We supply pumps, fans and saws to small workshops, and our customers need a way to start each motor and protect it from overload.
Please design an enclosed magnetic motor starter that an electrician can hang beside the machine.

1. Motor: three-phase, 400 V, 50 Hz, 7.5 kW, started direct in one direction. Rated current is 15 to 16.5 A by make, so the protection must be adjustable.
2. Overload: run on at 1.05 times the setting, trip by 1.2 times. A stalled motor, 7.2 times from cold, must trip in 2 to 10 s. This holds in rooms from 0 to 40 °C. A breaker upstream clears short circuits.
3. Control: remote start and stop buttons on 220 V, 50 Hz. It must close at 85% of that voltage, and must not restart by itself after a power cut.
4. Reset: from outside, with one finger and at most 20 N. A held or wedged reset must not keep the motor running.
5. Life: 100,000 starts, up to 10 an hour.
6. Size and mass: at most 250 mm high, 170 mm wide and 175 mm deep; at most 3.5 kg.
7. Installation: four M6 wall screws. Two M25 gland entries above and two below, closed until used. Main cores are 2.5 to 10 mm², control cores 0.75 to 2.5 mm². Supply and motor earths have M6 lugs and join inside; a separate M6 earth point is needed outside.
8. Safety: enclosure walls that cannot burn; no entry for a 1 mm wire (IP40); opening only with a tool; surface at most 60 °C in a 40 °C room; 6 kV impulse insulation; exposed metal within 0.1 Ω of earth.
9. Volume and cost: 20,000 a year, at a works cost of at most €30 each with tools spread over five years.

**Design reasoning**

**What the motor asks of the starter**

The starter carries 16 A all day and 7.2 × 16 = 115 A at each start. It needs three main poles, plus a fourth contact that bypasses the start button. If the supply fails, the magnet drops, that contact opens, and the motor stays off.

The overload limits are the tightest demand. The relay must hold at 1.05 times the setting and let go by 1.2 times, whatever the room's temperature.

**Contactor above, relay below**

The contactor's flange is 108 mm wide and the relay's case 102 mm. Side by side they need 210 mm, against a limit of 170. I put the relay below the contactor, where three short prongs join their main poles without wires. This leaves 38 mm behind the line entries and 40 mm behind the motor entries for glands and the bend of the cores.

Both sit on one 2 mm steel plate, screwed to four weld studs, so the works can assemble and test them outside the box.

**A box split at mid-height**

Walls that cannot burn mean metal. A folded steel box needs four corner seams on each half, which is 160,000 seams a year to weld and dress. The cost aim decides for two deep-drawn shells, whose tools are paid for once. Drawing asks for large corner radii, 28 mm on the cover, and for holes pierced afterwards.

A deep tray with a flat lid would bury the line terminals about 60 mm below its edge. With the split at mid-height, the main terminals stand 9 mm or more above the base's edge once the cover and the guard under it are off.

The sheet is 1 mm DC01. The shells have about 0.15 m² of surface, so 1.5 mm sheet would add about 0.6 kg and use up the mass limit. The cover's step rests on the base's flange and its rim hangs over the edge, which closes the joint without a gasket.

Two M5 screws hold the cover through welded lugs. Their seats and threads stay unpainted, so the screws also earth the cover. Inside, an M6 stud takes the supply and motor earths; an M6 screw in its own weld nut serves outside.

**Breaking 400 V twice**

A single break with 8 mm of gap needs 10 mm of stroke with its overtravel, and a flexible braid. A floating bridge breaks each pole at two places, 4 mm each, and needs only 6 mm of stroke and no braid.

The main bridges are 2 mm copper. Their fixed contacts are brass, 12 × 2 mm. Both are thinly silver plated, but solid silver alloy goes only where the arc lands: AgSnO2 discs 7 mm across and 1.5 mm thick, brazed on. That serves both cost and life. Each main contact spring gives 7 N as the tips touch and 9.8 N when shut, from 1.4 N/mm and 5 to 7 mm of compression.

Each pole has its own chamber, with a copper-plated steel U round each main break to draw, split and cool the arc. Poles stand at 20 mm pitch with 3 mm barriers between them. The shortest way from one terminal saddle to the next, round a barrier's end, is about 7 mm. The upper housing, arc cover and carrier are arc-resistant BMC; the lower housing and relay case see no main arc and are bakelite.

**A magnet that closes at 85% voltage**

The core's tongue is 16 × 24 mm and the coil has 2,200 turns, so the flux density is 220 / (4.44 × 50 × 2,200 × 0.000384) = 1.17 T. At 85% voltage I estimate the pull at 10 N against 7 N of springs when open, 46 N against 35 N as the contacts touch, and at least 70 N against 47 N when shut. Copper shading rings keep some pull at each current zero.

**Turning heat into a trip**

A bimetal that carries the motor current by itself makes only about 1.5 W at 16 A over its 50 mm. I wind a resistance-wire heater round each strip and put it in series, for about 3.8 W a pole. The strip is 1.2 mm thick, and its free end moves about 3.5 mm at 16 A.

The first 2.2 mm is free travel. Then a slide pushes the latch lever, whose nose has 2.2 mm of catch. The lever's arms are 24.25 and 29 mm, so it lets go at 2.2 + 2.2 × 24.25 / 29 = 4.0 mm, or up to an estimated 4.7 mm with flex and play. Movement follows the square of current: √(4.0 / 3.5) = 1.07 and √(4.7 / 3.5) = 1.16 times the setting.

Room heat bends the bimetals too. A second strip of the same material, moulded into the lever, moves the same way by about 0.04 mm a kelvin and cancels it. An eccentric dial shifts the lever's pivot, for an estimated range of 13.6 to 18.4 A.

Slide, lever and setting arm are glass-filled PBT, which does not swell in damp air. A second slide could sense a lost phase, but its extra parts lose to the cost aim.

**A reset that cannot be wedged**

If the button pushed the contact shut, a wedge would defeat the relay. Here the plunger carries a sprung rocker. The rocker leaves the control contact alone only while its tail is latched and the plunger is up. Pressing the button opens the contact; letting go after a good reset closes it.

The button travels 6 mm, with a 2.2 mm gap before the rod meets the plunger. The latch needs 1.5 mm of the remaining 3.8 mm, so the box's height may vary by 2.2 mm either way.

**How 20,000 a year are made**

- Contacts, terminals, clamps, lugs and plates are stamped. Thin sheet gets drawn collars for its threads.
- The thermoset housings are compression moulded, with draft. The bobbin, guard, button, bezel and small plastic relay parts are injection moulded.
- Core and armature are stamped, stacked, riveted and ground flat.
- Screws, washers, nuts, studs, the rivets of core and armature, the armature pin and the rod clip are bought in standard sizes.

**Order of assembly**

1. Weld lugs, studs and earth nut to the shells, then paint.
2. Braze tips to contacts and bridges; wind the coil; pin the armature to the carrier.
3. Stack pad, core, coil, return springs and carrier in the lower housing. Screw on the upper housing, fit contacts, bridges and springs, then the arc cover.
4. Build the heater sets and fit them in the relay case with the latch parts. Close the case, then calibrate through its underside.
5. Screw the contactor to the plate and the relay to the bracket welded on it, clamp the prongs and add two control links.
6. Fit grommets, earth hardware and plate to the base, and the reset parts and label to the cover. Test, screw on the guard and close the cover.

**Check against the brief**

1. Motor: the setting range is estimated at 13.6 to 18.4 A; to be tested.
2. Overload: estimated trip at 1.07 to 1.16 times at the 16 A mark, and about 5 s at 7.2 times. The dial moves the trip point by 1.1 mm either way, so the same sum gives up to 1.19 times at 13.6 A and down to 1.05 at 18.4 A. To be tested across the room temperatures and the dial; if its ends fail, the scale must be shortened towards the 15 to 16.5 A needed.
3. Control: no self-restart, met by the holding contact. Closing at 85% is to be tested.
4. Reset: a held button keeps the control contact open, met: it opens in the plunger's first 0.7 mm, and the button pushes the plunger 3.8 mm, or 1.6 mm at the worst box height. Wedged short of that, the relay can still trip. The two main springs in its path give 4.4 + 6.3 = 10.7 N at full travel; the total with latch and friction is to be tested.
5. Life: to be tested.
6. Size: met, at 223 × 151 × 158 mm over lugs, earth screw and button, against 250 × 170 × 175. Mass: met, at 3.05 kg against 3.5.
7. Installation: wall screws, entries and earths met; clamping to be tested. Four feet with 6.6 mm holes; four 25.3 mm entries closed by grommets; M6 earths inside and out. The main clamps leave 4.3 mm beside the screw for a 10 mm² core, the small ones 2.6 mm for 2.5 mm². The grip on a 10 mm² core, about 4 mm thick, is to be tested, because the main clamp's lips are only 3.5 mm deep; if the core slips, they must be made deeper.
8. Safety: steel walls and a screwed cover, met; the grommets and the reset button with its bezel are small rubber and plastic inserts in them. The widest way into the box is a 0.8 mm slit beside the bezel's snap arms; IP40 is to be tested. About 20 W over the 0.12 m² that does not face the wall, at 11 W/m²K, gives 15 K, so 55 °C on average; the hottest spot is to be tested. Impulse and earth resistance are to be tested.
9. Cost: not costed, so €30 is not shown. Parts, labour and tools, these spread over 100,000 pieces, must be added up before release. Drawn shells, small silver tips and a single trip slide serve it.

One weak spot stays open: the relay has no special response to a lost phase, and one hot pole alone must trip it. The buyer must say whether his motors need more; if so, the relay gets the second slide. Two I accept: There is no gasket against water. Changing the coil means taking off the guard, the relay and the upper housing.

One hazard I don't accept: nothing stops the cover being unscrewed live, which by itself would bare 400 V terminals beside the dial. So a 2 mm plastic guard, on three screws of its own, stays on when the cover is off. It covers all the terminals and reaches down to 2.5 mm from the base's edge. The arc cover stands through it, so arc gas leaves above it. The only opening wide enough for a 12 mm finger is the well round the dial, which ends on the relay's lid, so the dial can be set with the guard on. Finger safety is to be tested. The guard also holds warm air round the relay, which must be tested with it on. It comes off only for wiring. The supply must still be isolated upstream before the cover is opened, because the arc vents stand open above the guard; the guard is there for whoever forgets.

design.py (build123d, millimetres) builds the pieces and their assembly, and ends with product, the parts list, where each made piece names the folder of its shop programs. Its other words: bodies: what moves as one, the first standing still; joins: how the copies of a body hold; joints: a tree, each at 0 in the pose drawn; after: joints that move first; holds_by: the pair that keeps a setting, or hand, or load; stops: copies that meet at the end of a range; followers: pushed along until they touch; springs: their two ends; order: each copy with the way it comes from, and how far; show: about six seconds of the product at work; stands: false if it is held, hung or bolted down; mounted: what a wall, door or bench holds; comes_out: pulls right out; flexes: a piece that bends as the hinge; yearly: how many are made in a year; spec: the ratings, loads, sizes and flows of such a product; tools: tool points with their payload; harnesses: wires and cables with their ends, holds and runs, cut to length. Part 1 of 3:

FILE: design.py
"""Enclosed direct-on-line motor starter: 36 A contactor with a 220 V coil and a 16 A thermal relay, in a drawn steel box.

The installer adds a start/stop station and a breaker upstream, which clears short circuits in the main and control wiring.
"""
from math import copysign, cos, degrees, radians, sin, tan

from build123d import *


DRAFT = 0.5
PLAY, FINE = 0.3, 0.15  # on moulded guides and seats; in the relay's trip train
CLEAR = {3: 3.4, 3.5: 3.9, 4: 4.5, 5: 5.5, 6: 6.6}  # clearance holes
PILOT = {2.9: 2.4, 3.5: 2.9}  # cored holes for tapping screws
PAN_HEAD = {2.9: (5.5, 2.4), 3.5: (6.6, 2.9), 4: (8, 3.1), 5: (9.5, 3.7)}  # diameter, height
SLOTTED_HEAD = {5: (8.5, 3.3), 6: (10, 3.9)}
WASHER = {4: (4.3, 9, 0.8), 5: (5.3, 10, 1), 6: (6.4, 12, 1.6)}  # bore, outside, thickness
LOCK_WASHER = {4: (4.1, 7.6, 0.9), 5: (5.1, 9.2, 1.2), 6: (6.1, 11.8, 1.6)}
NUT, WELD_NUT = (10, 5.2), (11, 5, 8)  # M6: across flats, height, and the weld nut's hole
COLLAR_H = {(3, 1.2): 1.1, (4, 1.2): 1.3, (4, 2): 1.7, (5, 2): 2}  # drawn and tapped collars, by thread and sheet
UP, DOWN = (Align.CENTER, Align.CENTER, Align.MIN), (Align.CENTER, Align.CENTER, Align.MAX)

# Box
SHEET = 1
COVER_W, COVER_L, COVER_R, COVER_TOP, COVER_EDGE = 140, 190, 28, 154, 12
RIM_TOP, RIM_H, RIM_OUT, RIM_R = 78.5, 7.5, 5, 1.5
BASE_W, BASE_L, BASE_R, BASE_EDGE = COVER_W - 2 * SHEET, COVER_L, COVER_R - SHEET, 5
BASE_TOP, BASE_LIP = RIM_TOP - SHEET, 2.5  # flange under the cover's rim
FOOT_D, FOOT_H, FOOT_X, FOOT_Y = 13.5, 2, 37, 81  # embossed feet for M6 wall screws and their washers
ENTRY_D, ENTRY_X, ENTRY_Z = 25.3, 22, 31  # holes for M25 glands
GROMMET_D, GROMMET_LIP, GROMMET_WALL, STEPS, STEP_IN, STEP_H, STEP_LEAN = 33, 2.5, 1.5, 5, 2.3, 2.5, 0.6
GROMMET_SQUEEZE = 0.2
EARTH_Y, EARTH_Z, EARTH_L = -36, 52, 12  # outside earth screw, M6; the cover is bonded by its screws, on unpainted seats
STUD_X, STUD_Y, STUD_L, STUD_SEAT = 14, 80, 18, (14, 2)  # M6 stud on the floor; the earth lugs of supply and motor lie on its flange
LUG_T, LUG_BEND, LUG_W, LUG_H, LUG_NOSE, LUG_CHAMFER = 2, 1.5, 19, 12, 5.5, 2.5
LUG_Y, LUG_TAPER, BASE_LUG_Z, COVER_SCREW_L = 106, 3, 68.5, 20  # alike at both ends
LUG_COLLAR = COLLAR_H[5, LUG_T]  # lengthens the thread under the base lug
LABEL, LABEL_Y = (43, 25, 0.1), 50

# Reset button; heights from the cover's top
RESET_X, RESET_Y, RESET_TRAVEL = 33, -42, 6
BEZEL_W, BEZEL_L, BEZEL_H, BEZEL_WALL = 30, 36, 4, 1.2
BUTTON_W, BUTTON_L, BUTTON_H, BUTTON_T, BUTTON_R, BUTTON_BORDER = 22.5, 26.5, 6, 2, 2, 4
WELL_W, WELL_L = BUTTON_W + 0.4 + 2 * BEZEL_WALL, BUTTON_L + 0.4 + 2 * BEZEL_WALL
CUTOUT = (WELL_W + 0.3, WELL_L + 0.3, BUTTON_R + BEZEL_WALL)
HOOK_L, HOOK_OUT, HOOK_SLIT, HOOK_TOP = 9, 0.7, 0.8, -SHEET - 0.15
WELL_FLOOR, SPRING_SEAT, GUIDE_END = BEZEL_H - BUTTON_H - RESET_TRAVEL, -16, -26
ROD_D, ROD_GRIP, CLIP_GROOVE, CLIP_D, CLIP_T = 4.5, 6, 3.2, 7, 0.6  # DIN 6799 clip

# Mounting plate; the contactor's middle on its top is the origin of the chassis. It leaves 38 behind the line entries and 40 behind
# the motor entries, for a gland and the bend of 10 mm2 cores
STANDOFF_D, STANDOFF_H, STANDOFF_THREAD, STUD_FLANGE, PLATE_T = 6, 10, 6, (7.5, 0.8), 2
CHASSIS = Vector(-7, 17, FOOT_H + SHEET + STANDOFF_H + PLATE_T)
PLATE_W, PLATE_L, TAB_W, TAB_L = 110, 140, 16, 176
SIDE_TAB_X, SIDE_TAB_Y, SIDE_TAB_W = 69, 56, 16
PLATE_SCREWS = [(0, -82), (0, 82), (-49, -32), (62, SIDE_TAB_Y)]

# Contactor housings
PITCH, BARRIER = 20, 3
POLES = [(k - 1.5) * PITCH for k in range(4)]  # L1, L2, L3 and the auxiliary contact
MAINS, AUX = POLES[:3], POLES[3]
BODY_X, BODY_Y, WALL, FLOOR = 43, 39, 4, 4
FLANGE_X, EAR_R, EAR_H = 54, 5, 5
FEET = [(x, y) for x in (-48, 48) for y in (-22, 22)]
EARS = [(x, y) for x in (-47, 47) for y in (-32, 32)]
SPLIT, CEILING, SEAT, BARRIER_TOP, CHAMBER_TOP = 43.5, 64, 74, 90, 101.5
CHAMBER_Y, POST_PLAY = 20, 0.4
ARC_COVER_T, ARC_WALL, ARC_SCREW_X, ARC_VENT = 3, 2, 45, (10, 6, 3)
SHIELD_T, SHIELD_GAP, SHIELD_FROM, SHIELD_H, TANG_W, TANG_H = 1, 2, 7, 12.5, 6, 5

# Magnet: 2,200 turns give 1.2 T at 220 V. At 85% of that it pulls 10 N against 7 N of spring when open, 46 N against 35 N
# as the contacts touch, and never less than 70 N against 47 N when shut
GAP, OVERTRAVEL = 4, 2
STROKE = GAP + OVERTRAVEL
TONGUE, STACK, CORE_WINDOW, LEG, YOKE, CORE_LEG, ARMATURE_LEG, RESIDUAL_GAP = 16, 24, 11, 9, 9, 18, 12, 0.2
CORE_Y = TONGUE / 2 + CORE_WINDOW + LEG
PAD_T, PAD_SQUEEZE = 3, 1
CORE_Z = FLOOR + PAD_T - PAD_SQUEEZE
POLE_FACE = CORE_Z + YOKE + CORE_LEG
RING_T, RING_SPAN, RING_DEPTH, RING_SLACK = 1.5, 5.5, 2, 0.3
CORE_RIVET, CORE_RIVET_Y, CORE_RIVET_Z = (2.5, 4.4, 1.5), CORE_Y - LEG / 2, -7  # shank, head and its height
BOBBIN_Z, BOBBIN_WALL, CHEEK_T, WING_T, CHEEK, BUILD = CORE_Z + YOKE, 1.2, 1.5, 2, 18.5, 7.5
TUBE_X, TUBE_Y = STACK / 2 + PLAY + BOBBIN_WALL, TONGUE / 2 + PLAY + BOBBIN_WALL
CHEEK_X, RIB_SEAT = TUBE_X + BUILD + 1, (8, 25)
COIL_H = SPLIT - WING_T - BOBBIN_Z - CHEEK_T
WRAP_T, LEAD_Y, LEAD_SLOT = 0.3, 5, 2
STRIP_T, STRIP_W = 1.2, 8  # coil, auxiliary and control terminals
PEG_D, PEG_HEAD = 3, (5, 1.5)
COIL_TERMINAL_Y, COIL_SCREW_X, PEG_X, COIL_TERMINAL_Z = 9, 52.5, 35, SPLIT - WING_T - STRIP_T
TAG_W, TAG_X, TAG_DROP = 3, 27.5, 7
RETURN_X, PIN_D, PIN_L = 27, 3, 30

# Carrier and contacts
CARRIER_T, CARRIER_Y, POST_W, POST_L, POST_CAP = 4, 18, 15.2, 8, 3
CARRIER_Z = CEILING - CARRIER_T
CONTACT_T, CONTACT_W, CONTACT_FROM, CONTACT_TO = 2, 12, 7, 37
TIP_Y, FIXING_Y, TERMINAL_Y = 11, 23, 31.5
TIP_H, TIP_EDGE, MAIN_TIP_D, SMALL_TIP_D = 1.5, 0.3, 7, 4
BRIDGE_T, AUX_BRIDGE_T, BRIDGE_W, BRIDGE_L, WAIST, SPRING_PEG = 2, 0.8, 10, 30, 7, 4
DECK = SEAT + CONTACT_T
BRIDGE_Z = DECK + 2 * TIP_H + GAP
SLOT_TOP = BRIDGE_Z + 14
STRIPS = {5: (CONTACT_W, CONTACT_T), 4: (STRIP_W, STRIP_T)}  # width and thickness at M5 and M4 terminals
CLAMPS = {5: (1.2, 0.8, 10, 3.5), 4: (1, 0.6, 8, 2.5)}  # their saddles: thickness, bend radius, length, depth of the lips
TERMINAL_DEPTH = 8.2
FLAG_W, FLAG_L = 8, 5  # position flag: it stands out of the arc cover while the contacts are open

# Overload relay. Its origin is on the tray's underside, level with the plunger in y; the bimetals hang in shafts below it.
# At 16 A a pole takes 3.8 W, and its bimetal warms by 85 K and moves 3.5 mm. The latch lets go at 4.0 as drawn, and at 4.7 with
# its flex and play, which leaves 1.3 of catch at 16 A: 1.07 to 1.16 times the current, and about 5 s at 7.2 times.
# The dial adds or takes 1.1 mm, for 13.6 to 18.4 A
CASE_X, CASE_Y, CASE_H, CASE_WALL, LID_T = (-41.5, 60.5), (-31, 19), 22, 3, 3
ANNEX_X, ANNEX_Y = BODY_X + 0.5, 40  # the trough of contact 95-96 runs on beside the contactor
SHAFT_X, SHAFT_Y, LEVER_ROOM, LEVER_FLOOR = 6.2, (-9, 10.5), (20.4, 36.3), -40
SWING_ROOM, SWING_TOP = 9, -22  # recess for each bimetal's end, which a hot box bows on top of the trip's travel
PRONG_T, PRONG_W, PRONG_SLOT, PRONG_FIXING_Y = 1.5, 9, 5.5, 14.7
RELAY = Vector(CHASSIS.X, RESET_Y, CHASSIS.Z + DECK + PRONG_T - CASE_H)
PRONG_SCREW_Y = CHASSIS.Y - TERMINAL_Y - RELAY.Y
LOAD_Z, LOAD_HEAD_W, LOAD_FIXING_Y, LOAD_SCREW_Y = 14.5, 15, -13.5, -22.5
BIMETAL_T, BIMETAL_W, BIMETAL_X, BIMETAL_FOOT, BIMETAL_END, FINGER_W, FINGER_L = 1.2, 8, -1, 6.5, -39, 3, 11
WIRE_D, HEATER_Z, HEATER_STEP, HEATER_LEGS, HEATER_TAIL, HEATER_LEAD_Y, SLEEVE_T = 2.5, 9.5, 3, 7, 5, 8.5, 0.5
SLEEVE_L = (HEATER_LEGS - 2) * HEATER_STEP + WIRE_D
SLIDE_T, SLIDE_W, SLIDE_Z, FREE_TRAVEL, SLIDE_TRAVEL = 1.5, 8, -36, 2.2, 3.6
PLUNGER_X, PLUNGER_T, PLUNGER_HEAD, PLUNGER_TOP, PLUNGER_SEAT, PLUNGER_STEM, STEM_END = RESET_X - RELAY.X, 4.4, 5, 31, 13, 4, -6
RESET_GAP, PLUNGER_SPRING_Z = 2.2, -3  # 1.5 of the plunger's stroke resets, so the box may scatter by 2.2 either way
ROCKER_Z, ROCKER_T, ROCKER_PIN, ROCKER_TAIL, ROCKER_NUB, ROCKER_TOE, ROCKER_FALL, CATCH = 18, 3, 3, 9, 3, 16, 14, 2.2
ROCKER_Y, LATCH_X = -(PLUNGER_T + ROCKER_T) / 2 - 0.2, PLUNGER_X - ROCKER_TAIL
PIVOT_X, PIVOT_Z, PIVOT_D, HUB_D, LEVER_W, LEVER_T = LATCH_X + 1, -11, 4, 7, 10, 2.5
REST_D, REST_Z, NOSE_H, TAIL_ROOM = 3, 3, 3.5, 1.5
LEVER_BACK = PIVOT_X - REST_D / 2 - LEVER_T
ARM_T, ARM_W, ARM_Y, ARM_FOOT_Z, ARM_FOOT_D, FEELER_T = 3, 5.5, -7.3, -42, 6, 2
CAM_D, CAM_Z, ECCENTRIC, DIAL_Y, DIAL_SWING = 8, 17, 1.5, -16.5, 50
DIAL_D, DIAL_COLLAR_D, DIAL_COLLAR_Z, DIAL_RIM, DIAL_FLOOR, SPIGOT_D, SPIGOT_Z, DIAL_SEAT = 6, 14, 19.8, 1.5, 14, 4, 10.5, 6
COMP_X, COMP_ROOT, COMP_GRIP, COMP_WALL = 26.5, 11.5, 5, 1
TRIM_Z, TRIM_L, TRIM_OUT = SLIDE_Z + SLIDE_T / 2, 6, 2  # M3 calibrating screw
LEVER_SPRING_X, LEVER_SPRING_Z, ROCKER_SPRING_Z = 19, 19.5, 28.5
CONTROL_X, CONTROL_FIXING, CONTROL_TIP = 51.5, 9.5, 15.5
BLADE_T, BLADE_W, BLADE_BEND, BLADE_RAMP, BLADE_STEP, BLADE_GAP = 0.3, 6, 1, 30, 2, 1.5
BLADE_TOP = ROCKER_Z - ROCKER_NUB - BLADE_GAP
Y95, Y96, Z95, Z96 = CASE_Y[0] + 5, ANNEX_Y - 5.5, BLADE_TOP + 2 * TIP_H, BLADE_TOP - BLADE_T - BLADE_STEP - STRIP_T
RIVET_D, UPSET_D, UPSET_H = 2, 3, 0.5
LID_SCREWS, LID_PEGS, LID_PEG_D = [(-20, -13), (39.5, 12.5)], [(20.5, 12.5), (42.7, -12)], 3
WIRE_WAY = (AUX - 5, AUX + 5), (9, CASE_Y[1] + 2)  # in case and lid, for the wire to the auxiliary contact
RELAY_EARS, RELAY_EAR_H, BRACKET_W = [(-52, -12), (65.5, -12)], 4, 24

# Guard over the live parts, which stays on when the cover is off. Only the dial's well takes a 12 mm finger, and it ends on the relay's lid
GUARD_T, GUARD_GAP, GUARD_EDGE, GUARD_SEAT = 2, 2, 80, BARRIER_TOP + 1
GUARD_ROD_D, GUARD_WELL_D = 9, 18.4
GUARD_Z = CHASSIS.Z + GUARD_SEAT
GUARD_BOSSES = [(x, 40) for x in (-42.5, 42.5)]  # on the contactor, clear of its foot screws; a third stands on the relay's lid
GUARD_HOLES = [(CHASSIS.X + x, CHASSIS.Y + y) for x, y in GUARD_BOSSES] + [(RELAY.X, RELAY.Y)]

# Coil springs: wire, outside diameter, active coils, free length, fitted length
SPRINGS = {
    "Reset spring": (0.55, 9, 6, 29, BEZEL_H - BUTTON_T - SPRING_SEAT),
    "Return spring": (0.7, 10, 5, 22.5, CARRIER_Z - SPLIT),
    "Contact spring": (0.6, 6, 6, 17, SLOT_TOP - BRIDGE_Z - BRIDGE_T),
    "Auxiliary spring": (0.45, 6, 6, 17.5, SLOT_TOP - BRIDGE_Z - AUX_BRIDGE_T),
    "Plunger spring": (0.5, 6, 9, 27, PLUNGER_SEAT - PLUNGER_SPRING_Z),
    "Rocker spring": (0.35, 5, 12, 21.5, ROCKER_SPRING_Z - ROCKER_Z - ROCKER_T / 2),
    "Lever spring": (0.3, 4, 8, 13.5, LEVER_BACK - LEVER_SPRING_X),
    "Dial spring": (0.5, 3.7, 4, 6.3, SPIGOT_Z - DIAL_SEAT),
}


# ---------------------------------------------------------------- features that many pieces share

def about(middle, half):
    return middle - half, middle + half


def both(half):
    return about(0, half)


def mirrored(right):
    """A whole outline from the corners of its right half."""
    return right + [(-x, *rest) for x, *rest in reversed(right) if x]


def rectangle(xs, ys, r=0):
    return [(xs[0], ys[0], r), (xs[1], ys[0], r), (xs[1], ys[1], r), (xs[0], ys[1], r)]


def profile(corners, plane=Plane.XY):
    """A sketch through corners (x, y, radius)."""
    with BuildSketch(plane) as sketch:
        Polygon(*[c[:2] for c in corners], align=None)
        for x, y, r in corners:
            if r:
                fillet(sketch.vertices().sort_by_distance((x, y, 0))[0], r)
    return sketch.sketch


def slab(corners, z0, z1, mode=Mode.ADD):
    extrude(profile(corners, Plane.XY.offset(z0)), z1 - z0, dir=(0, 0, 1), mode=mode)


def block(xs, ys, root, tip, r=1, mode=Mode.ADD):
    """A moulded block that narrows by the draft from its root to its tip."""
    body = extrude(profile(rectangle(xs, ys, r)), abs(tip - root), taper=DRAFT, mode=Mode.PRIVATE)
    add(Pos(0, 0, root) * (body if tip > root else body.mirror(Plane.XY)), mode=mode)


def pocket(xs, ys, floor, mouth, r=1, mode=Mode.SUBTRACT):
    """A moulded pocket, sized at its floor; with ADD, the steel that forms it."""
    g = abs(mouth - floor) * tan(radians(DRAFT))
    block((xs[0] - g, xs[1] + g), (ys[0] - g, ys[1] + g), mouth, floor, r + g, mode)


def boss(places, d, root, tip, mode=Mode.ADD):
    """Round moulded bosses, or with SUBTRACT bores, that narrow from root to tip."""
    with Locations(*[Location((x, y, root), (0 if tip > root else 180, 0, 0)) for x, y in places]):
        Cone(d / 2, d / 2 - abs(tip - root) * tan(radians(DRAFT)), abs(tip - root), align=UP, mode=mode)


def pins(places, d, z0, z1, mode=Mode.ADD):
    with Locations(*[(x, y, z0) for x, y in places]):
        Cylinder(d / 2, z1 - z0, align=UP, mode=mode)


def holes(places, d, z0, z1):
    pins(places, d, z0, z1, Mode.SUBTRACT)


def cored(places, d, mouth, floor):
    """Deep moulded holes, sized at the mouth."""
    boss(places, d, mouth, floor, Mode.SUBTRACT)


def cross_pin(x, z, d, ys, mode=Mode.ADD, draft=0):
    """A pin, or with SUBTRACT a hole, along y."""
    with BuildSketch(Location((x, ys[0], z), (-90, 0, 0))) as end:
        Circle(d / 2)
    extrude(end.sketch, ys[1] - ys[0], taper=draft, mode=mode)


def tapped_collars(places, d, t, z=0):
    """Threads in collars drawn down from a sheet that lies on z."""
    pins(places, d + t, z - COLLAR_H[d, t], z)
    holes(places, d, z - COLLAR_H[d, t], z + t)


def terminal_bays(places, d, seat, top, turn):
    """Room for terminals whose strips lie on seat: for the saddle and its lips, the collar and the screw's tip. Unturned, the wire comes from +y."""
    (w, strip_t), (t, r, length, lip) = STRIPS[d], CLAMPS[d]
    half, ys = w / 2 + r + t + PLAY, (-length / 2 - PLAY, length)
    with BuildPart() as bay:
        pocket(both(half), ys, 0, top - seat, 0.3, Mode.ADD)
        for s in (-1, 1):
            slab(rectangle(sorted((s * (w / 2 + 0.2), s * half)), ys, 0.3), strip_t - lip - 0.5, 0)
        pins([(0, 0)], d + strip_t + 0.2, -COLLAR_H[d, strip_t] - 0.2, 0)
        boss([(0, 0)], CLEAR[d], 0, -TERMINAL_DEPTH)
    with Locations(*[Location((x, y, seat), (0, 0, turn)) for x, y in places]):
        add(bay.part, mode=Mode.SUBTRACT)


def folded(middle, t, r, width, plane):
    """Sheet bent along its middle line, with inside radius r."""
    with BuildSketch(plane) as section:
        with BuildLine():
            FilletPolyline(*middle, radius=r + t / 2)
        trace(line_width=t)
    extrude(section.sketch, width / 2, both=True)


# ---------------------------------------------------------------- box

def base_form(inset):
    """The base filled solid: its outside at inset 0, its inside at inset SHEET."""
    w, l, r, under = BASE_W - 2 * inset, BASE_L - 2 * inset, BASE_R - inset, BASE_TOP - SHEET + inset
    with BuildPart() as form:
        slab(rectangle(both(w / 2), both(l / 2), r), FOOT_H + inset, under)
        fillet(form.edges().group_by(Axis.Z)[0], BASE_EDGE - inset)
        slab(rectangle(both(w / 2 + 10), both(l / 2 + 10), r + 10), under, under + 10)
        fillet([e for e in form.edges() if abs(e.center().Z - under) < 0.01 and abs(e.center().X) < w / 2 + 1 and abs(e.center().Y) < l / 2 + 1], RIM_R + inset)
        with Locations((0, 0, inset)), GridLocations(2 * FOOT_X, 2 * FOOT_Y, 2, 2):
            Cone(FOOT_D / 2 - 0.4 * inset, FOOT_D / 2 - 0.4 * inset + FOOT_H, FOOT_H, align=UP)
    return form.part


def make_base():
    with BuildPart() as base:
        slab(rectangle(both(COVER_W / 2 + BASE_LIP), both(COVER_L / 2 + BASE_LIP), COVER_R + BASE_LIP), 0, BASE_TOP)
        add(base_form(0), mode=Mode.INTERSECT)
        add(base_form(SHEET), mode=Mode.SUBTRACT)
        with GridLocations(2 * FOOT_X, 2 * FOOT_Y, 2, 2):
            Hole(CLEAR[6] / 2, FOOT_H)
        with Locations(*[Location((x, 0, ENTRY_Z), (90, 0, 0)) for x in both(ENTRY_X)]):
            Hole(ENTRY_D / 2, BASE_L)
        with Locations(Location((BASE_W / 2, EARTH_Y, EARTH_Z), (0, 90, 0))):
            Hole(WELD_NUT[2] / 2, 2 * SHEET)
    return base.part


def cover_form(inset, run_on=0):
    """The cover filled solid: its outside at inset 0, its inside at inset SHEET."""
    w, l, r, step = COVER_W - 2 * inset, COVER_L - 2 * inset, COVER_R - inset, RIM_TOP - inset
    with BuildPart() as form:
        slab(rectangle(both(w / 2 + RIM_OUT), both(l / 2 + RIM_OUT), r + RIM_OUT), RIM_TOP - RIM_H - run_on, step)
        fillet(form.edges().group_by(Axis.Z)[-1], RIM_R + SHEET - inset)
        slab(rectangle(both(w / 2), both(l / 2), r), step, COVER_TOP - inset)
        fillet(form.edges().group_by(Axis.Z)[-1], COVER_EDGE - inset)
        fillet(form.faces().filter_by(Plane.XY).sort_by(Axis.Z)[1].inner_wires()[0].edges(), RIM_R + inset)
    return form.part


def make_cover():
    with BuildPart() as cover:
        add(cover_form(0))
        add(cover_form(SHEET), mode=Mode.SUBTRACT)
        slab(rectangle(about(RESET_X, CUTOUT[0] / 2), about(RESET_Y, CUTOUT[1] / 2), CUTOUT[2]), COVER_TOP - SHEET, COVER_TOP, Mode.SUBTRACT)
    return cover.part


LUG_REACH = LUG_Y - COVER_L / 2
LUG_LINE = [(-LUG_NOSE - 2, LUG_T / 2), (LUG_REACH - LUG_T / 2, LUG_T / 2), (LUG_REACH - LUG_T / 2, LUG_H)]
LUG_TIP = [(0, -LUG_NOSE / cos(radians(45)), LUG_NOSE), (LUG_W / 2, LUG_W / 2 - LUG_NOSE / cos(radians(45)), LUG_TAPER)]


def lug(hole, collar=0):
    """An angle with a pointed nose; the origin is on the screw's axis."""
    with BuildPart() as angle:
        folded(LUG_LINE, LUG_T, LUG_BEND, LUG_W, Plane.YZ)
        slab(mirrored(LUG_TIP + [(LUG_W / 2, LUG_REACH, 0)]), 0, LUG_H, Mode.INTERSECT)
        chamfer(angle.edges().filter_by(Axis.Y).group_by(Axis.Z)[-1], LUG_CHAMFER)
        pins([(0, 0)], hole + LUG_T, 0, LUG_T + collar)
        holes([(0, 0)], hole, 0, LUG_T + collar)
    return angle.part


def make_cover_lug():
    return lug(CLEAR[5])


def make_base_lug():
    return lug(5, LUG_COLLAR)  # tapped M5


def make_grommet():
    """A closed stepped cone that the installer cuts to the cable's size; the wall's outside is at z = 0."""
    neck, w = ENTRY_D / 2 + GROMMET_SQUEEZE, GROMMET_WALL
    steps = [(GROMMET_D / 2 - (k + 1) * STEP_IN, GROMMET_LIP + k * STEP_H) for k in range(STEPS)]
    outside = [c for r, z in steps for c in ((r, z, 0), (r - STEP_LEAN, z + STEP_H, 0.8))]
    inside = [c for r, z in steps[1:] for c in ((r - w, z - w, 0), (r - w - STEP_LEAN, z + STEP_H - w, 0))]
    bead = [(neck - w, -SHEET - 3, 0), (neck, -SHEET - 3, 0), (neck + 1.5, -SHEET - 0.8, 0), (neck + 1.5, -SHEET, 0), (neck, -SHEET, 0)]
    flange = [(neck, 0, 0), (GROMMET_D / 2, 0, 0), (GROMMET_D / 2, GROMMET_LIP, 1)]
    with BuildPart() as grommet:
        revolve(profile(bead + flange + outside + [(0, outside[-1][1], 0), (0, inside[-1][1], 0)] + inside[:0:-1], Plane.XZ), Axis.Z)
    return grommet.part


def make_label():
    with BuildPart() as label:
        Box(*LABEL, align=UP)
    return label.part


# ---------------------------------------------------------------- reset button

def make_bezel():
    cup_d, w = SPRINGS["Reset spring"][1] + 2 * PLAY, BEZEL_WALL
    with BuildPart() as bezel:
        block(both(BEZEL_W / 2), both(BEZEL_L / 2), 0, BEZEL_H, r=0.6)
        chamfer(bezel.edges().group_by(Axis.Z)[-1], 0.3)
        pocket(both(BEZEL_W / 2 - w), both(BEZEL_L / 2 - w), BEZEL_H - 1.5, 0, r=0.5)
        block(both(WELL_W / 2), both(WELL_L / 2), BEZEL_H - 1.5, WELL_FLOOR - w, r=BUTTON_R + w)
        boss([(0, 0)], cup_d + 2 * w, WELL_FLOOR - w, SPRING_SEAT - w)
        boss([(0, 0)], ROD_D + PLAY + 2 * w, SPRING_SEAT - w, GUIDE_END)
        pocket(both(WELL_W / 2 - w), both(WELL_L / 2 - w), WELL_FLOOR, BEZEL_H, r=BUTTON_R)
        cored([(0, 0)], cup_d, WELL_FLOOR, SPRING_SEAT)
        cored([(0, 0)], ROD_D + PLAY + 0.1, SPRING_SEAT, GUIDE_END)
        for s in (-1, 1):  # snap arms that rise from the well's floor, each with a window over it
            x = s * WELL_W / 2
            wall = about(x - s * w / 2, w)
            slab(rectangle(wall, both(HOOK_L / 2 + HOOK_SLIT)), HOOK_TOP, 0, Mode.SUBTRACT)
            for y in both((HOOK_L + HOOK_SLIT) / 2):
                slab(rectangle(wall, about(y, HOOK_SLIT / 2)), WELL_FLOOR, 0, Mode.SUBTRACT)
            hook = [(x - s * w / 2, HOOK_TOP, 0), (x + s * HOOK_OUT, HOOK_TOP, 0), (x + s * HOOK_OUT, HOOK_TOP - 0.5, 0), (x - s * w / 2, HOOK_TOP - 4, 0)]
            extrude(profile(hook, Plane.XZ), HOOK_L / 2, both=True)
            slab(rectangle(about(x + s * 0.5, 0.5), both(HOOK_L / 2 + 0.5)), 0, BEZEL_H, Mode.SUBTRACT)
        slab(rectangle(about(BEZEL_W / 2, w + 0.2), both(HOOK_L / 2 + 1)), 0, 0.8, Mode.SUBTRACT)  # notch to prise it out
    return bezel.part


def make_button():
    """The origin is in the middle of its face."""
    pad_x, pad_y = BUTTON_W / 2 - BUTTON_BORDER, BUTTON_L / 2 - BUTTON_BORDER
    with BuildPart() as button:
        block(both(BUTTON_W / 2), both(BUTTON_L / 2), -BUTTON_H, 0, r=BUTTON_R)
        pocket(both(BUTTON_W / 2 - BEZEL_WALL), both(BUTTON_L / 2 - BEZEL_WALL), -BUTTON_T, -BUTTON_H, r=0.8)
        with BuildSketch():  # groove round the finger pad
            RectangleRounded(2 * pad_x, 2 * pad_y, 2)
            offset(amount=-1.2, mode=Mode.SUBTRACT)
        extrude(amount=-0.6, mode=Mode.SUBTRACT)
        boss([(0, 0)], ROD_D + 2.8, -BUTTON_T, -BUTTON_T - ROD_GRIP)
        holes([(0, 0)], ROD_D + 0.15, -BUTTON_T - ROD_GRIP, -BUTTON_T)
    return button.part


ROD_TOP = BEZEL_H - BUTTON_T
ROD_END = RELAY.Z + PLUNGER_TOP + RESET_GAP - COVER_TOP


def make_reset_rod():
    with BuildPart() as rod:
        pins([(0, 0)], ROD_D, ROD_END, ROD_TOP)
        chamfer(rod.edges().filter_by(GeomType.CIRCLE), 0.4)
        holes([(0, 0)], ROD_D, GUIDE_END - CLIP_T - 0.05, GUIDE_END)
        pins([(0, 0)], CLIP_GROOVE, GUIDE_END - CLIP_T - 0.05, GUIDE_END)
    return rod.part


# ---------------------------------------------------------------- plate and bracket

PLATE_OUTLINE = mirrored([(TAB_W / 2, -TAB_L / 2, 4), (TAB_W / 2, -PLATE_L / 2, 2), (PLATE_W / 2, -PLATE_L / 2, 4),
                          (PLATE_W / 2, PLATE_L / 2, 4), (TAB_W / 2, PLATE_L / 2, 2), (TAB_W / 2, TAB_L / 2, 4)])
SIDE_TAB = about(SIDE_TAB_Y, SIDE_TAB_W / 2)
PLATE_OUTLINE[3:3] = [(PLATE_W / 2, SIDE_TAB[0], 2), (SIDE_TAB_X, SIDE_TAB[0], 4), (SIDE_TAB_X, SIDE_TAB[1], 4), (PLATE_W / 2, SIDE_TAB[1], 2)]
PLATE_TAPS = [(x, y + CHASSIS.Y) for x, y in FEET]
BRACKET_H, BRACKET_LEGS = RELAY.Z - CHASSIS.Z, (RELAY_EARS[0][0] + 10, RELAY_EARS[1][0] - 12)
BRACKET_LINE = [(RELAY_EARS[0][0] - 6, BRACKET_H - PLATE_T / 2), (BRACKET_LEGS[0], BRACKET_H - PLATE_T / 2), (BRACKET_LEGS[0], PLATE_T / 2),
                (BRACKET_LEGS[1], PLATE_T / 2), (BRACKET_LEGS[1], BRACKET_H - PLATE_T / 2), (RELAY_EARS[1][0] + 6, BRACKET_H - PLATE_T / 2)]


def make_mounting_plate():
    with BuildPart() as plate:
        slab(PLATE_OUTLINE, 0, PLATE_T)
        holes(PLATE_SCREWS, CLEAR[4], 0, PLATE_T)
        tapped_collars(PLATE_TAPS, 4, PLATE_T)
    return plate.part


def make_relay_bracket():
    with BuildPart() as bracket:
        folded(BRACKET_LINE, PLATE_T, PLATE_T, BRACKET_W, Plane.XZ)
        tapped_collars([(x, 0) for x, _ in RELAY_EARS], 4, PLATE_T, BRACKET_H - PLATE_T)
    return bracket.part


# ---------------------------------------------------------------- contactor

def make_lower_housing():
    with BuildPart() as housing:
        block(both(FLANGE_X), both(BODY_Y + 0.5), 0, FLOOR, r=4)
        block(both(BODY_X), both(BODY_Y), FLOOR, SPLIT, r=4)
        boss(EARS, 2 * EAR_R, FLOOR, SPLIT)
        block((BODY_X - 2, COIL_SCREW_X + 6.5), both(COIL_TERMINAL_Y + 8), 0, COIL_TERMINAL_Z, r=2)  # bay under the coil terminals
        pocket((BODY_X + 1, COIL_SCREW_X + 3), both(COIL_TERMINAL_Y + 4.5), COIL_TERMINAL_Z - TERMINAL_DEPTH - 2, 0)
        terminal_bays([(COIL_SCREW_X, y) for y in both(COIL_TERMINAL_Y)], 4, COIL_TERMINAL_Z, SPLIT, -90)
        pocket(both(BODY_X - WALL), both(BODY_Y - WALL), FLOOR, SPLIT, r=2)
        block(both(STACK / 2 + 3), both(CORE_Y + 3), FLOOR, BOBBIN_Z - 1, r=2)  # nest for the core
        pocket(both(STACK / 2 + PLAY), both(CORE_Y + PLAY), FLOOR, BOBBIN_Z - 1, r=0.3)
        for y in both(CORE_RIVET_Y):
            pocket(both(STACK / 2 + 5), about(y, CORE_RIVET[1] / 2 + 0.5), FLOOR, BOBBIN_Z - 1)
        slab(rectangle(both(BODY_X), both(CHEEK + PLAY)), SPLIT - WING_T, SPLIT, Mode.SUBTRACT)
        for y in both(COIL_TERMINAL_Y):
            slab(rectangle((0, BODY_X), about(y, STRIP_W / 2 + PLAY)), COIL_TERMINAL_Z, SPLIT, Mode.SUBTRACT)
        holes(FEET, CLEAR[4], 0, FLOOR)
        cored(EARS, PILOT[3.5], SPLIT, SPLIT - 12)
    return housing.part


ARC_SCREWS = [(x, 0) for x in both(ARC_SCREW_X)]


def make_upper_housing():
    """The deck closes each chamber round the carrier's post. The contacts' screws stand outside the chambers."""
    with BuildPart() as housing:
        block(both(BODY_X), both(BODY_Y), SPLIT, DECK, r=2)
        for x, y in EARS:
            block(about(x - copysign(3, x), EAR_R + 3), about(y, EAR_R), SPLIT, SPLIT + EAR_H, r=3)
        boss(ARC_SCREWS, 8.5, SPLIT, CHAMBER_TOP)
        boss(GUARD_BOSSES, 7.5, SPLIT, GUARD_SEAT)
        for k in range(-2, 3):  # chamber walls, which run on beside the terminals
            block(about(k * PITCH, BARRIER / 2), both(CHAMBER_Y), DECK, CHAMBER_TOP, r=0.5)
            block(about(k * PITCH, BARRIER / 2), both(BODY_Y - 0.5), DECK, BARRIER_TOP, r=0.5)
        pocket(both(BODY_X - WALL), both(BODY_Y - WALL), CEILING, SPLIT, r=2)
        for x in both(PITCH):  # guide ribs for the carrier
            for s in (-1, 1):
                block(about(x, BARRIER / 2), sorted((s * (CARRIER_Y + PLAY), s * (BODY_Y - 2))), CEILING, SPLIT, r=0.8)
        for x in POLES:
            d = 4 if x == AUX else 5
            w, seat = STRIPS[d][0], DECK - STRIPS[d][1]
            pocket(about(x, POST_W / 2 + POST_PLAY), both(POST_L / 2 + POST_PLAY), CEILING, DECK)
            slab(rectangle(about(x, w / 2 + 0.2), both(BODY_Y)), seat, DECK, Mode.SUBTRACT)
            cored([(x, y) for y in both(FIXING_Y)], PILOT[2.9], seat, CEILING + 1.8)
            for y, turn in zip(both(TERMINAL_Y), (180, 0)):
                terminal_bays([(x, y)], d, seat, DECK, turn)
        holes(EARS, CLEAR[3.5], SPLIT, SPLIT + EAR_H)
        cored(ARC_SCREWS, PILOT[2.9], CHAMBER_TOP, CHAMBER_TOP - 8)
        cored(GUARD_BOSSES, PILOT[2.9], GUARD_SEAT, GUARD_SEAT - 8)
    return housing.part


SHIELD_X, SHIELD_Y = (PITCH - BARRIER - SHIELD_T) / 2 - PLAY, CHAMBER_Y - ARC_WALL - SHIELD_T / 2
SHIELD_TOP = DECK + SHIELD_GAP + SHIELD_H
SHIELD_LINE = [(-SHIELD_X, SHIELD_FROM), (-SHIELD_X, SHIELD_Y), (SHIELD_X, SHIELD_Y), (SHIELD_X, SHIELD_FROM)]


def shield_outline(half):
    return mirrored([(half, -SHIELD_H, 0), (half, 0, 0), (TANG_W / 2, 0, 0), (TANG_W / 2, TANG_H, 0.8)])


def make_arc_shield():
    """A steel U round each break: it draws the arc off the tips, splits it in two and cools it. Its tang is pressed into the arc cover."""
    with BuildPart() as shield:
        folded(SHIELD_LINE, SHIELD_T, SHIELD_T, 2 * SHIELD_H, Plane.XY)
        extrude(profile(shield_outline(PITCH / 2), Plane.XZ), CHAMBER_Y, both=True, mode=Mode.INTERSECT)
    return shield.part


def arc_vents():
    w, length, depth = ARC_VENT
    with BuildPart() as vents:
        for x in MAINS:
            for y in both(CHAMBER_Y):
                pocket(about(x, w / 2), about(y, length), -depth, ARC_COVER_T, 1, Mode.ADD)
    return vents.part


def make_arc_cover():
    """Its end walls close the four chambers down to the contacts; arc gas leaves at their top, 22 above the terminals."""
    half, holder = (PITCH - BARRIER) / 2 - PLAY, SHIELD_TOP - CHAMBER_TOP
    with BuildPart() as cover:
        slab(rectangle(both(2 * PITCH + BARRIER / 2), both(CHAMBER_Y + 0.2), 1), 0, ARC_COVER_T)
        slab(rectangle(both(ARC_SCREW_X + 4), both(4.5), 4), 0, ARC_COVER_T)
        for x in POLES:
            for s in (-1, 1):
                block(about(x, half), about(s * (CHAMBER_Y - ARC_WALL / 2), ARC_WALL / 2), 0, DECK + PLAY - CHAMBER_TOP, r=0.5)
                if x != AUX:
                    block(about(x, half), about(s * SHIELD_Y, ARC_WALL + SHIELD_T / 2), 0, holder, r=0.5)
                    block(about(x, TANG_W / 2), about(s * SHIELD_Y, SHIELD_T / 2), holder, holder + TANG_H + 0.5, 0, Mode.SUBTRACT)  # its taper wedges the tang
        add(arc_vents(), mode=Mode.SUBTRACT)
        slab(rectangle(about(AUX, FLAG_W / 2 + 2 * PLAY), both(FLAG_L / 2 + 2 * PLAY), 1), 0, ARC_COVER_T, Mode.SUBTRACT)
        holes(ARC_SCREWS, CLEAR[3], 0, ARC_COVER_T)
    return cover.part


PAD_OUTLINE = rectangle(both(STACK / 2 + 0.2), both(CORE_Y + 0.2), 1)


def make_core_pad():
    with BuildPart() as pad:
        slab(PAD_OUTLINE, 0, PAD_T)
    return pad.part


def core_rivets(leg):
    """Two in each outer leg."""
    return [Location((STACK / 2, y, z), (0, 90, 0)) for y in both(CORE_RIVET_Y) for z in (CORE_RIVET_Z, -leg - YOKE / 2)]


def e_stack(leg, stock):
    """Riveted E laminations with the pole faces at z = 0 and the yoke below."""
    with BuildPart() as stack:
        slab(rectangle(both(STACK / 2), both(CORE_Y)), -leg - YOKE, stock)
        for y in both((TONGUE + CORE_WINDOW) / 2):
            slab(rectangle(both(STACK / 2), about(y, CORE_WINDOW / 2)), -leg, stock, Mode.SUBTRACT)
        with Locations(*core_rivets(leg)):
            Hole(CORE_RIVET[0] / 2, STACK)
    return stack.part


def make_core(stock=0):
    with BuildPart() as core:
        add(e_stack(CORE_LEG, stock))
        slab(rectangle(both(STACK / 2), both(TONGUE / 2)), -RESIDUAL_GAP, stock, Mode.SUBTRACT)  # keeps the armature from sticking
        for y in both(CORE_Y - RING_SPAN - RING_T / 2 - 0.05):
            slab(rectangle(both(STACK / 2), about(y, RING_T / 2 + 0.05)), -RING_DEPTH, stock, Mode.SUBTRACT)
    return core.part


PIN_Z = CARRIER_Z - YOKE / 2


def make_armature(stock=0, bore=PIN_D - 0.02):
    with BuildPart() as armature:
        add(e_stack(ARMATURE_LEG, stock))
        with Locations(Location((0, 0, -ARMATURE_LEG - YOKE / 2), (0, 90, 0))):
            Hole(bore / 2, STACK)
    return armature.part


def ring_outlines(slack):
    return rectangle(both((STACK + slack) / 2 + RING_T), both(RING_SPAN / 2 + RING_T), 0.8), rectangle(both((STACK + slack) / 2), both(RING_SPAN / 2))


def make_shading_ring(slack=0):
    """Stamped with slack, then staked tight on the stack."""
    outline, eye = ring_outlines(slack)
    with BuildPart() as ring:
        slab(outline, 0, RING_T)
        slab(eye, 0, RING_T, Mode.SUBTRACT)
    return ring.part


def make_bobbin(staked=True):
    """Its upper cheek runs out as wings, which seat the return springs and are held down by the upper housing's wall and ribs."""
    wing, pegs = SPLIT - WING_T, [(PEG_X, y) for y in both(COIL_TERMINAL_Y)]
    head = PEG_HEAD[0] if staked else PEG_D
    with BuildPart() as bobbin:
        slab(rectangle(both(CHEEK_X), both(CHEEK), 3), BOBBIN_Z, BOBBIN_Z + CHEEK_T)
        slab(rectangle((TUBE_X, CHEEK_X), about(LEAD_Y, LEAD_SLOT / 2)), BOBBIN_Z, BOBBIN_Z + CHEEK_T, Mode.SUBTRACT)  # the start lead comes out under the turns
        slab(rectangle(both(TUBE_X), both(TUBE_Y), BOBBIN_WALL), BOBBIN_Z, wing)
        slab(rectangle(both(BODY_X - 0.5), both(CHEEK), 1), wing, SPLIT)
        for x in both(PITCH):
            slab(rectangle(about(x, RIB_SEAT[0] / 2), both(RIB_SEAT[1]), 1), wing, SPLIT)
        pocket(both(TUBE_X - BOBBIN_WALL - 0.1), both(TUBE_Y - BOBBIN_WALL - 0.1), BOBBIN_Z, SPLIT, r=0.3)
        pins([(x, 0) for x in both(RETURN_X)], 8, SPLIT, SPLIT + 2)
        holes([(x, 0) for x in both(RETURN_X)], 5, SPLIT, SPLIT + 2)
        pins(pegs, PEG_D, COIL_TERMINAL_Z, wing)
        pins(pegs, head, COIL_TERMINAL_Z - PEG_HEAD[1] * (PEG_HEAD[0] / head) ** 2, COIL_TERMINAL_Z)
    return bobbin.part


def coil_layer(inner, outer, height):
    with BuildPart() as layer:
        for build, mode in ((outer, Mode.ADD), (inner, Mode.SUBTRACT)):
            slab(rectangle(both(TUBE_X + build), both(TUBE_Y + build), BOBBIN_WALL + build), 0, height, mode)
    return layer.part


def make_winding():
    return coil_layer(0, BUILD, COIL_H)


def make_coil_wrap():
    """The leads come out under its lower edge."""
    return coil_layer(BUILD, BUILD + WRAP_T, COIL_H - LEAD_SLOT)


TAG_END, PEG_HOLE_Y = COIL_SCREW_X - TAG_X, COIL_SCREW_X - PEG_X
COIL_TERMINAL_LINE = [(-5.5, STRIP_T / 2), (TAG_END, STRIP_T / 2), (TAG_END, -TAG_DROP)]


def coil_terminal_outline(start, end):
    shoulder = PEG_HOLE_Y + 4.5 - COIL_TERMINAL_LINE[0][0] + start
    return mirrored([(STRIP_W / 2, start, 1), (STRIP_W / 2, shoulder, 0.6), (TAG_W / 2, shoulder, 0.6), (TAG_W / 2, end, 0)])


def make_coil_terminal():
    """Staked to the bobbin and keyed in the housing's slot. The coil's lead is soldered to its narrow tag, which stands 5.6 off the wrap."""
    with BuildPart() as terminal:
        folded(COIL_TERMINAL_LINE, STRIP_T, STRIP_T, STRIP_W, Plane.YZ)
        slab(coil_terminal_outline(COIL_TERMINAL_LINE[0][0], TAG_END + STRIP_T), -TAG_DROP, STRIP_T, Mode.INTERSECT)
        holes([(0, PEG_HOLE_Y)], PEG_D + 0.2, 0, STRIP_T)
        tapped_collars([(0, 0)], 4, STRIP_T)
    return terminal.part


def make_carrier(drilled=True):
    """A bridge goes in through the wide top of each window and drops by its waist into the narrow part."""
    end, neck = BODY_X - WALL - PLAY, BRIDGE_Z + BRIDGE_T + OVERTRAVEL + 1
    narrow, wide = WAIST / 2 + 0.2, BRIDGE_W / 2 + 0.25
    window = mirrored([(narrow, BRIDGE_Z, 0), (narrow, neck, 0), (wide, neck, 0), (wide, SLOT_TOP, 0.5)])
    with BuildPart() as carrier:
        block(both(end), both(CARRIER_Y), CARRIER_Z, CEILING, r=2)
        for s in (-1, 1):  # cheeks for the armature
            block(sorted((s * (STACK / 2 + 0.2), s * PIN_L / 2)), both(6), CARRIER_Z, CARRIER_Z - YOKE, r=0.5)
        pins([(x, 0) for x in both(RETURN_X)], 8, CARRIER_Z - 2.5, CARRIER_Z)
        if drilled:
            with Locations(Location((0, 0, PIN_Z), (0, 90, 0))):
                Hole((PIN_D + 0.2) / 2, PIN_L)
        for x in POLES:
            block(about(x, POST_W / 2), both(POST_L / 2), CEILING, SLOT_TOP + POST_CAP)
            extrude(profile(window, Plane.XZ.shift_origin((x, 0, 0))), POST_L, both=True, mode=Mode.SUBTRACT)
        pins([(x, 0) for x in POLES], SPRING_PEG, SLOT_TOP - 1, SLOT_TOP)
        block(about(AUX, FLAG_W / 2), both(FLAG_L / 2), SLOT_TOP + POST_CAP, CHAMBER_TOP + ARC_COVER_T + STROKE)
    return carrier.part


NOTCH = POST_L / 2 + 0.2
BRIDGE_OUTLINE = mirrored([(BRIDGE_W / 2, -BRIDGE_L / 2, 2), (BRIDGE_W / 2, -NOTCH, 0.5), (WAIST / 2, -NOTCH, 0.5),
                           (WAIST / 2, NOTCH, 0.5), (BRIDGE_W / 2, NOTCH, 0.5), (BRIDGE_W / 2, BRIDGE_L / 2, 2)])
CONTACT_OUTLINES = {d: rectangle(both(w / 2), (CONTACT_FROM, CONTACT_TO), 1.5) for d, (w, _) in STRIPS.items()}


def bridge(t):
    with BuildPart() as part:
        slab(BRIDGE_OUTLINE, 0, t)
        pins([(0, 0)], SPRING_PEG, t, 1.5 * t)  # half-sheared peg for the spring
        holes([(0, 0)], SPRING_PEG, 0, t / 2)
    return part.part


def make_bridge():
    return bridge(BRIDGE_T)


def make_auxiliary_bridge():
    return bridge(AUX_BRIDGE_T)


def fixed_contact(thread):
    t = STRIPS[thread][1]
    with BuildPart() as contact:
        slab(CONTACT_OUTLINES[thread], 0, t)
        holes([(0, FIXING_Y)], CLEAR[3], 0, t)
        tapped_collars([(0, TERMINAL_Y)], thread, t)
    return contact.part


def make_fixed_contact():
    return fixed_contact(5)


def make_auxiliary_contact():
    return fixed_contact(4)


def tip(d):
    with BuildPart() as disc:
        Cylinder(d / 2, TIP_H, align=UP)
        chamfer(disc.edges().sort_by(Axis.Z)[-1], TIP_EDGE)
    return disc.part


def make_main_tip():
    return tip(MAIN_TIP_D)


def make_small_tip():
    return tip(SMALL_TIP_D)


def clamp_line(thread):
    t, r, _, lip = CLAMPS[thread]
    x = STRIPS[thread][0] / 2 + r + t / 2
    return [(-x, -lip), (-x, t / 2), (x, t / 2), (x, -lip)]


def clamp(thread):
    """A saddle: its lips straddle the strip, so it can't turn, and shut the wire in beside the screw (4.3 at M5, 2.6 at M4)."""
    t, r, length, _ = CLAMPS[thread]
    with BuildPart() as saddle:
        folded(clamp_line(thread), t, r, length, Plane.XZ)
        holes([(0, 0)], thread + PLAY, 0, t)
    return saddle.part


def make_main_clamp():
    return clamp(5)


def make_small_clamp():
    return clamp(4)


# ---------------------------------------------------------------- overload relay

DIAL, ROCKER_NUB_X = (PIVOT_X, DIAL_Y), CONTROL_X - PLUNGER_X
CONTROL_FIXINGS = [(CONTROL_X, Y95 + CONTROL_FIXING, Z95), (CONTROL_X, Y96 - CONTROL_FIXING, Z96)]
TROUGH, CASE_BOTTOM = about(CONTROL_X, STRIP_W / 2 + 0.2), ARM_FOOT_Z - ARM_FOOT_D / 2 - 2.5
BLADE_ROOT, BLADE_TIP, BLADE_KNEE = Y96 - CONTROL_FIXING, Y95 + CONTROL_TIP, Y96 - CONTROL_FIXING - 4


def relay_windows():
    """What is open from below. The relay is calibrated through these, closed: each finger is bent to a gauge, then the screw is set under current."""
    with BuildPart() as windows:
        for x in MAINS:
            pocket((x + BIMETAL_X - 2.5, x + SHAFT_X), both(FINGER_W / 2 + 1), SLIDE_Z, CASE_BOTTOM, 0.5, Mode.ADD)
            pocket((x + SHAFT_X - 1, x + BIMETAL_X + BIMETAL_T / 2 + SWING_ROOM), both(BIMETAL_W / 2 + 1), SWING_TOP, CASE_BOTTOM, 0.5, Mode.ADD)
            pocket(about(x, 4), (SLIDE_W / 2 + 1.5, SHAFT_Y[1] - 1), SLIDE_Z, CASE_BOTTOM, 1, Mode.ADD)  # vent
        for k in range(4):  # the slide's way under the shafts' walls
            x = MAINS[0] + (k - 0.5) * PITCH
            pocket((x - PITCH / 2 + SHAFT_X - 1, min(x + PITCH / 2 - SHAFT_X, LEVER_ROOM[0]) + 1), both(SLIDE_W / 2 + FINE), SLIDE_Z + SLIDE_T + PLAY, CASE_BOTTOM, 0.3, Mode.ADD)
        wall, half = LEVER_ROOM[1], LEVER_W / 2 + 0.5
        for x, y in ((wall - 1, -2), (wall, -half)):  # for the key and the compensator's end, stepped round the arm's seat
            pocket((x, wall + CASE_WALL + 1), (y, half), TRIM_Z + 4, CASE_BOTTOM, 0.3, Mode.ADD)
    return windows.part

def make_relay_case():
    w, rocker_ys = CASE_WALL, about(ROCKER_Y, ROCKER_T / 2 + PLAY)
    with BuildPart() as case:
        block(CASE_X, CASE_Y, 0, CASE_H, r=2)
        block((ANNEX_X, CASE_X[1]), (0, ANNEX_Y), 0, CASE_H, r=0.5)
        for (x, y), side in zip(RELAY_EARS, CASE_X):
            block(sorted((x + copysign(5, x), side - copysign(4, x))), about(y, 5), 0, RELAY_EAR_H, r=3)
        block((MAINS[0] - SHAFT_X - w, LEVER_ROOM[0]), (SHAFT_Y[0] - w, SHAFT_Y[1] + w), 0, SLIDE_Z - w, r=2)
        block((LEVER_ROOM[0] - w, LEVER_ROOM[1] + w), (SHAFT_Y[0] - w, LEVER_W / 2 + w + 0.5), 0, CASE_BOTTOM, r=2)
        boss([(PLUNGER_X, 0)], 12, 0, STEM_END - RESET_TRAVEL - w)
        pocket((CASE_X[0] + w, ANNEX_X), (CASE_Y[0] + w, SHAFT_Y[0] - w - 1), 3.5, 0, r=2)
        pocket((LEVER_ROOM[0] + 1, ANNEX_X - 1), (LEVER_W / 2 + w + 1, CASE_Y[1] - w), 11, 0, r=2)
        for x in MAINS:
            pocket(about(x, SHAFT_X), SHAFT_Y, SLIDE_Z, CASE_H)
            pocket(about(x, CONTACT_W / 2 + 0.2), (LOAD_SCREW_Y, 0), LOAD_Z, CASE_H)
            pocket(about(x, (LOAD_HEAD_W + FINE) / 2), (SHAFT_Y[0], BIMETAL_W / 2 + PLAY), LOAD_Z, CASE_H, r=0.5)
            slab(rectangle(about(x, (PRONG_W + FINE) / 2), (0, CASE_Y[1])), CASE_H - PRONG_T, CASE_H, Mode.SUBTRACT)
            cored([(x, LOAD_FIXING_Y)], PILOT[2.9], LOAD_Z, LOAD_Z - 8.2)
            cored([(x, PRONG_FIXING_Y)], PILOT[2.9], CASE_H - PRONG_T, CASE_H - 10.2)
        terminal_bays([(x, LOAD_SCREW_Y) for x in MAINS], 5, LOAD_Z, CASE_H, 180)
        for x in MAINS[:2]:  # barriers between the motor terminals
            block(about(x + PITCH / 2, BARRIER / 2), (CASE_Y[0] + 1, LOAD_FIXING_Y - 4), CASE_H, CASE_H + 6, r=0.5)
        pocket(LEVER_ROOM, both(LEVER_W / 2 + PLAY), LEVER_FLOOR, CASE_H)
        pocket((PIVOT_X - ARM_W, LEVER_ROOM[1]), (ARM_Y - ARM_T / 2 - PLAY, 0), LEVER_FLOOR, CASE_H)
        pocket(about(PIVOT_X, ARM_FOOT_D / 2 + 0.05), about(ARM_Y, (ARM_T + PLAY) / 2), ARM_FOOT_Z - ARM_FOOT_D / 2, LEVER_FLOOR, r=0.2)
        pocket(about(PIVOT_X, DIAL_COLLAR_D / 2 + 0.7), (DIAL_Y - DIAL_COLLAR_D / 2 - 0.5, 0), DIAL_FLOOR, CASE_H, r=2)
        holes([DIAL], SPIGOT_D + FINE, DIAL_SEAT, DIAL_FLOOR)
        pocket((LEVER_SPRING_X, PIVOT_X), both(2.2), LEVER_SPRING_Z - 2.2, CASE_H, r=0.3)
        pocket((PIVOT_X, TROUGH[0] + 1), (rocker_ys[0], 3.5), w, CASE_H)  # room for plunger and rocker
        cored([(PLUNGER_X, 0)], SPRINGS["Plunger spring"][1] + 2 * PLAY, w, PLUNGER_SPRING_Z)
        pocket((PIVOT_X, PLUNGER_X), both(2.5), PLUNGER_SPRING_Z, w, r=0.3)
        holes([(PLUNGER_X, 0)], PLUNGER_STEM + FINE, STEM_END - RESET_TRAVEL, PLUNGER_SPRING_Z)
        pocket((CONTROL_X, PLUNGER_X + ROCKER_TOE + 2), rocker_ys, ROCKER_Z - ROCKER_T / 2 - ROCKER_TOE * sin(radians(ROCKER_FALL)), CASE_H, r=0.3)  # ledge for its toe
        for ys, floor in (((Y95, 0), Z95), ((0, Y96), Z96), ((BLADE_TIP - 2.6, BLADE_KNEE - 6), Z96 - 4)):
            pocket(TROUGH, ys, floor, CASE_H, r=0.3)
        for y, z, turn in ((Y95, Z95, 180), (Y96, Z96, 0)):
            terminal_bays([(CONTROL_X, y)], 4, z, CASE_H, turn)
        for x, y, z in CONTROL_FIXINGS:
            cored([(x, y)], PILOT[2.9], z, z - 8.8)
        pocket(*WIRE_WAY, CASE_H - 2, CASE_H)
        add(relay_windows(), mode=Mode.SUBTRACT)
        cored(LID_SCREWS, PILOT[2.9], CASE_H, CASE_H - 8)
        pins(LID_PEGS, LID_PEG_D, CASE_H, CASE_H + LID_T - 0.5)
        holes(RELAY_EARS, CLEAR[4], 0, RELAY_EAR_H)
    return case.part


POINTER_W, POINTER_R = 1.5, 4.5
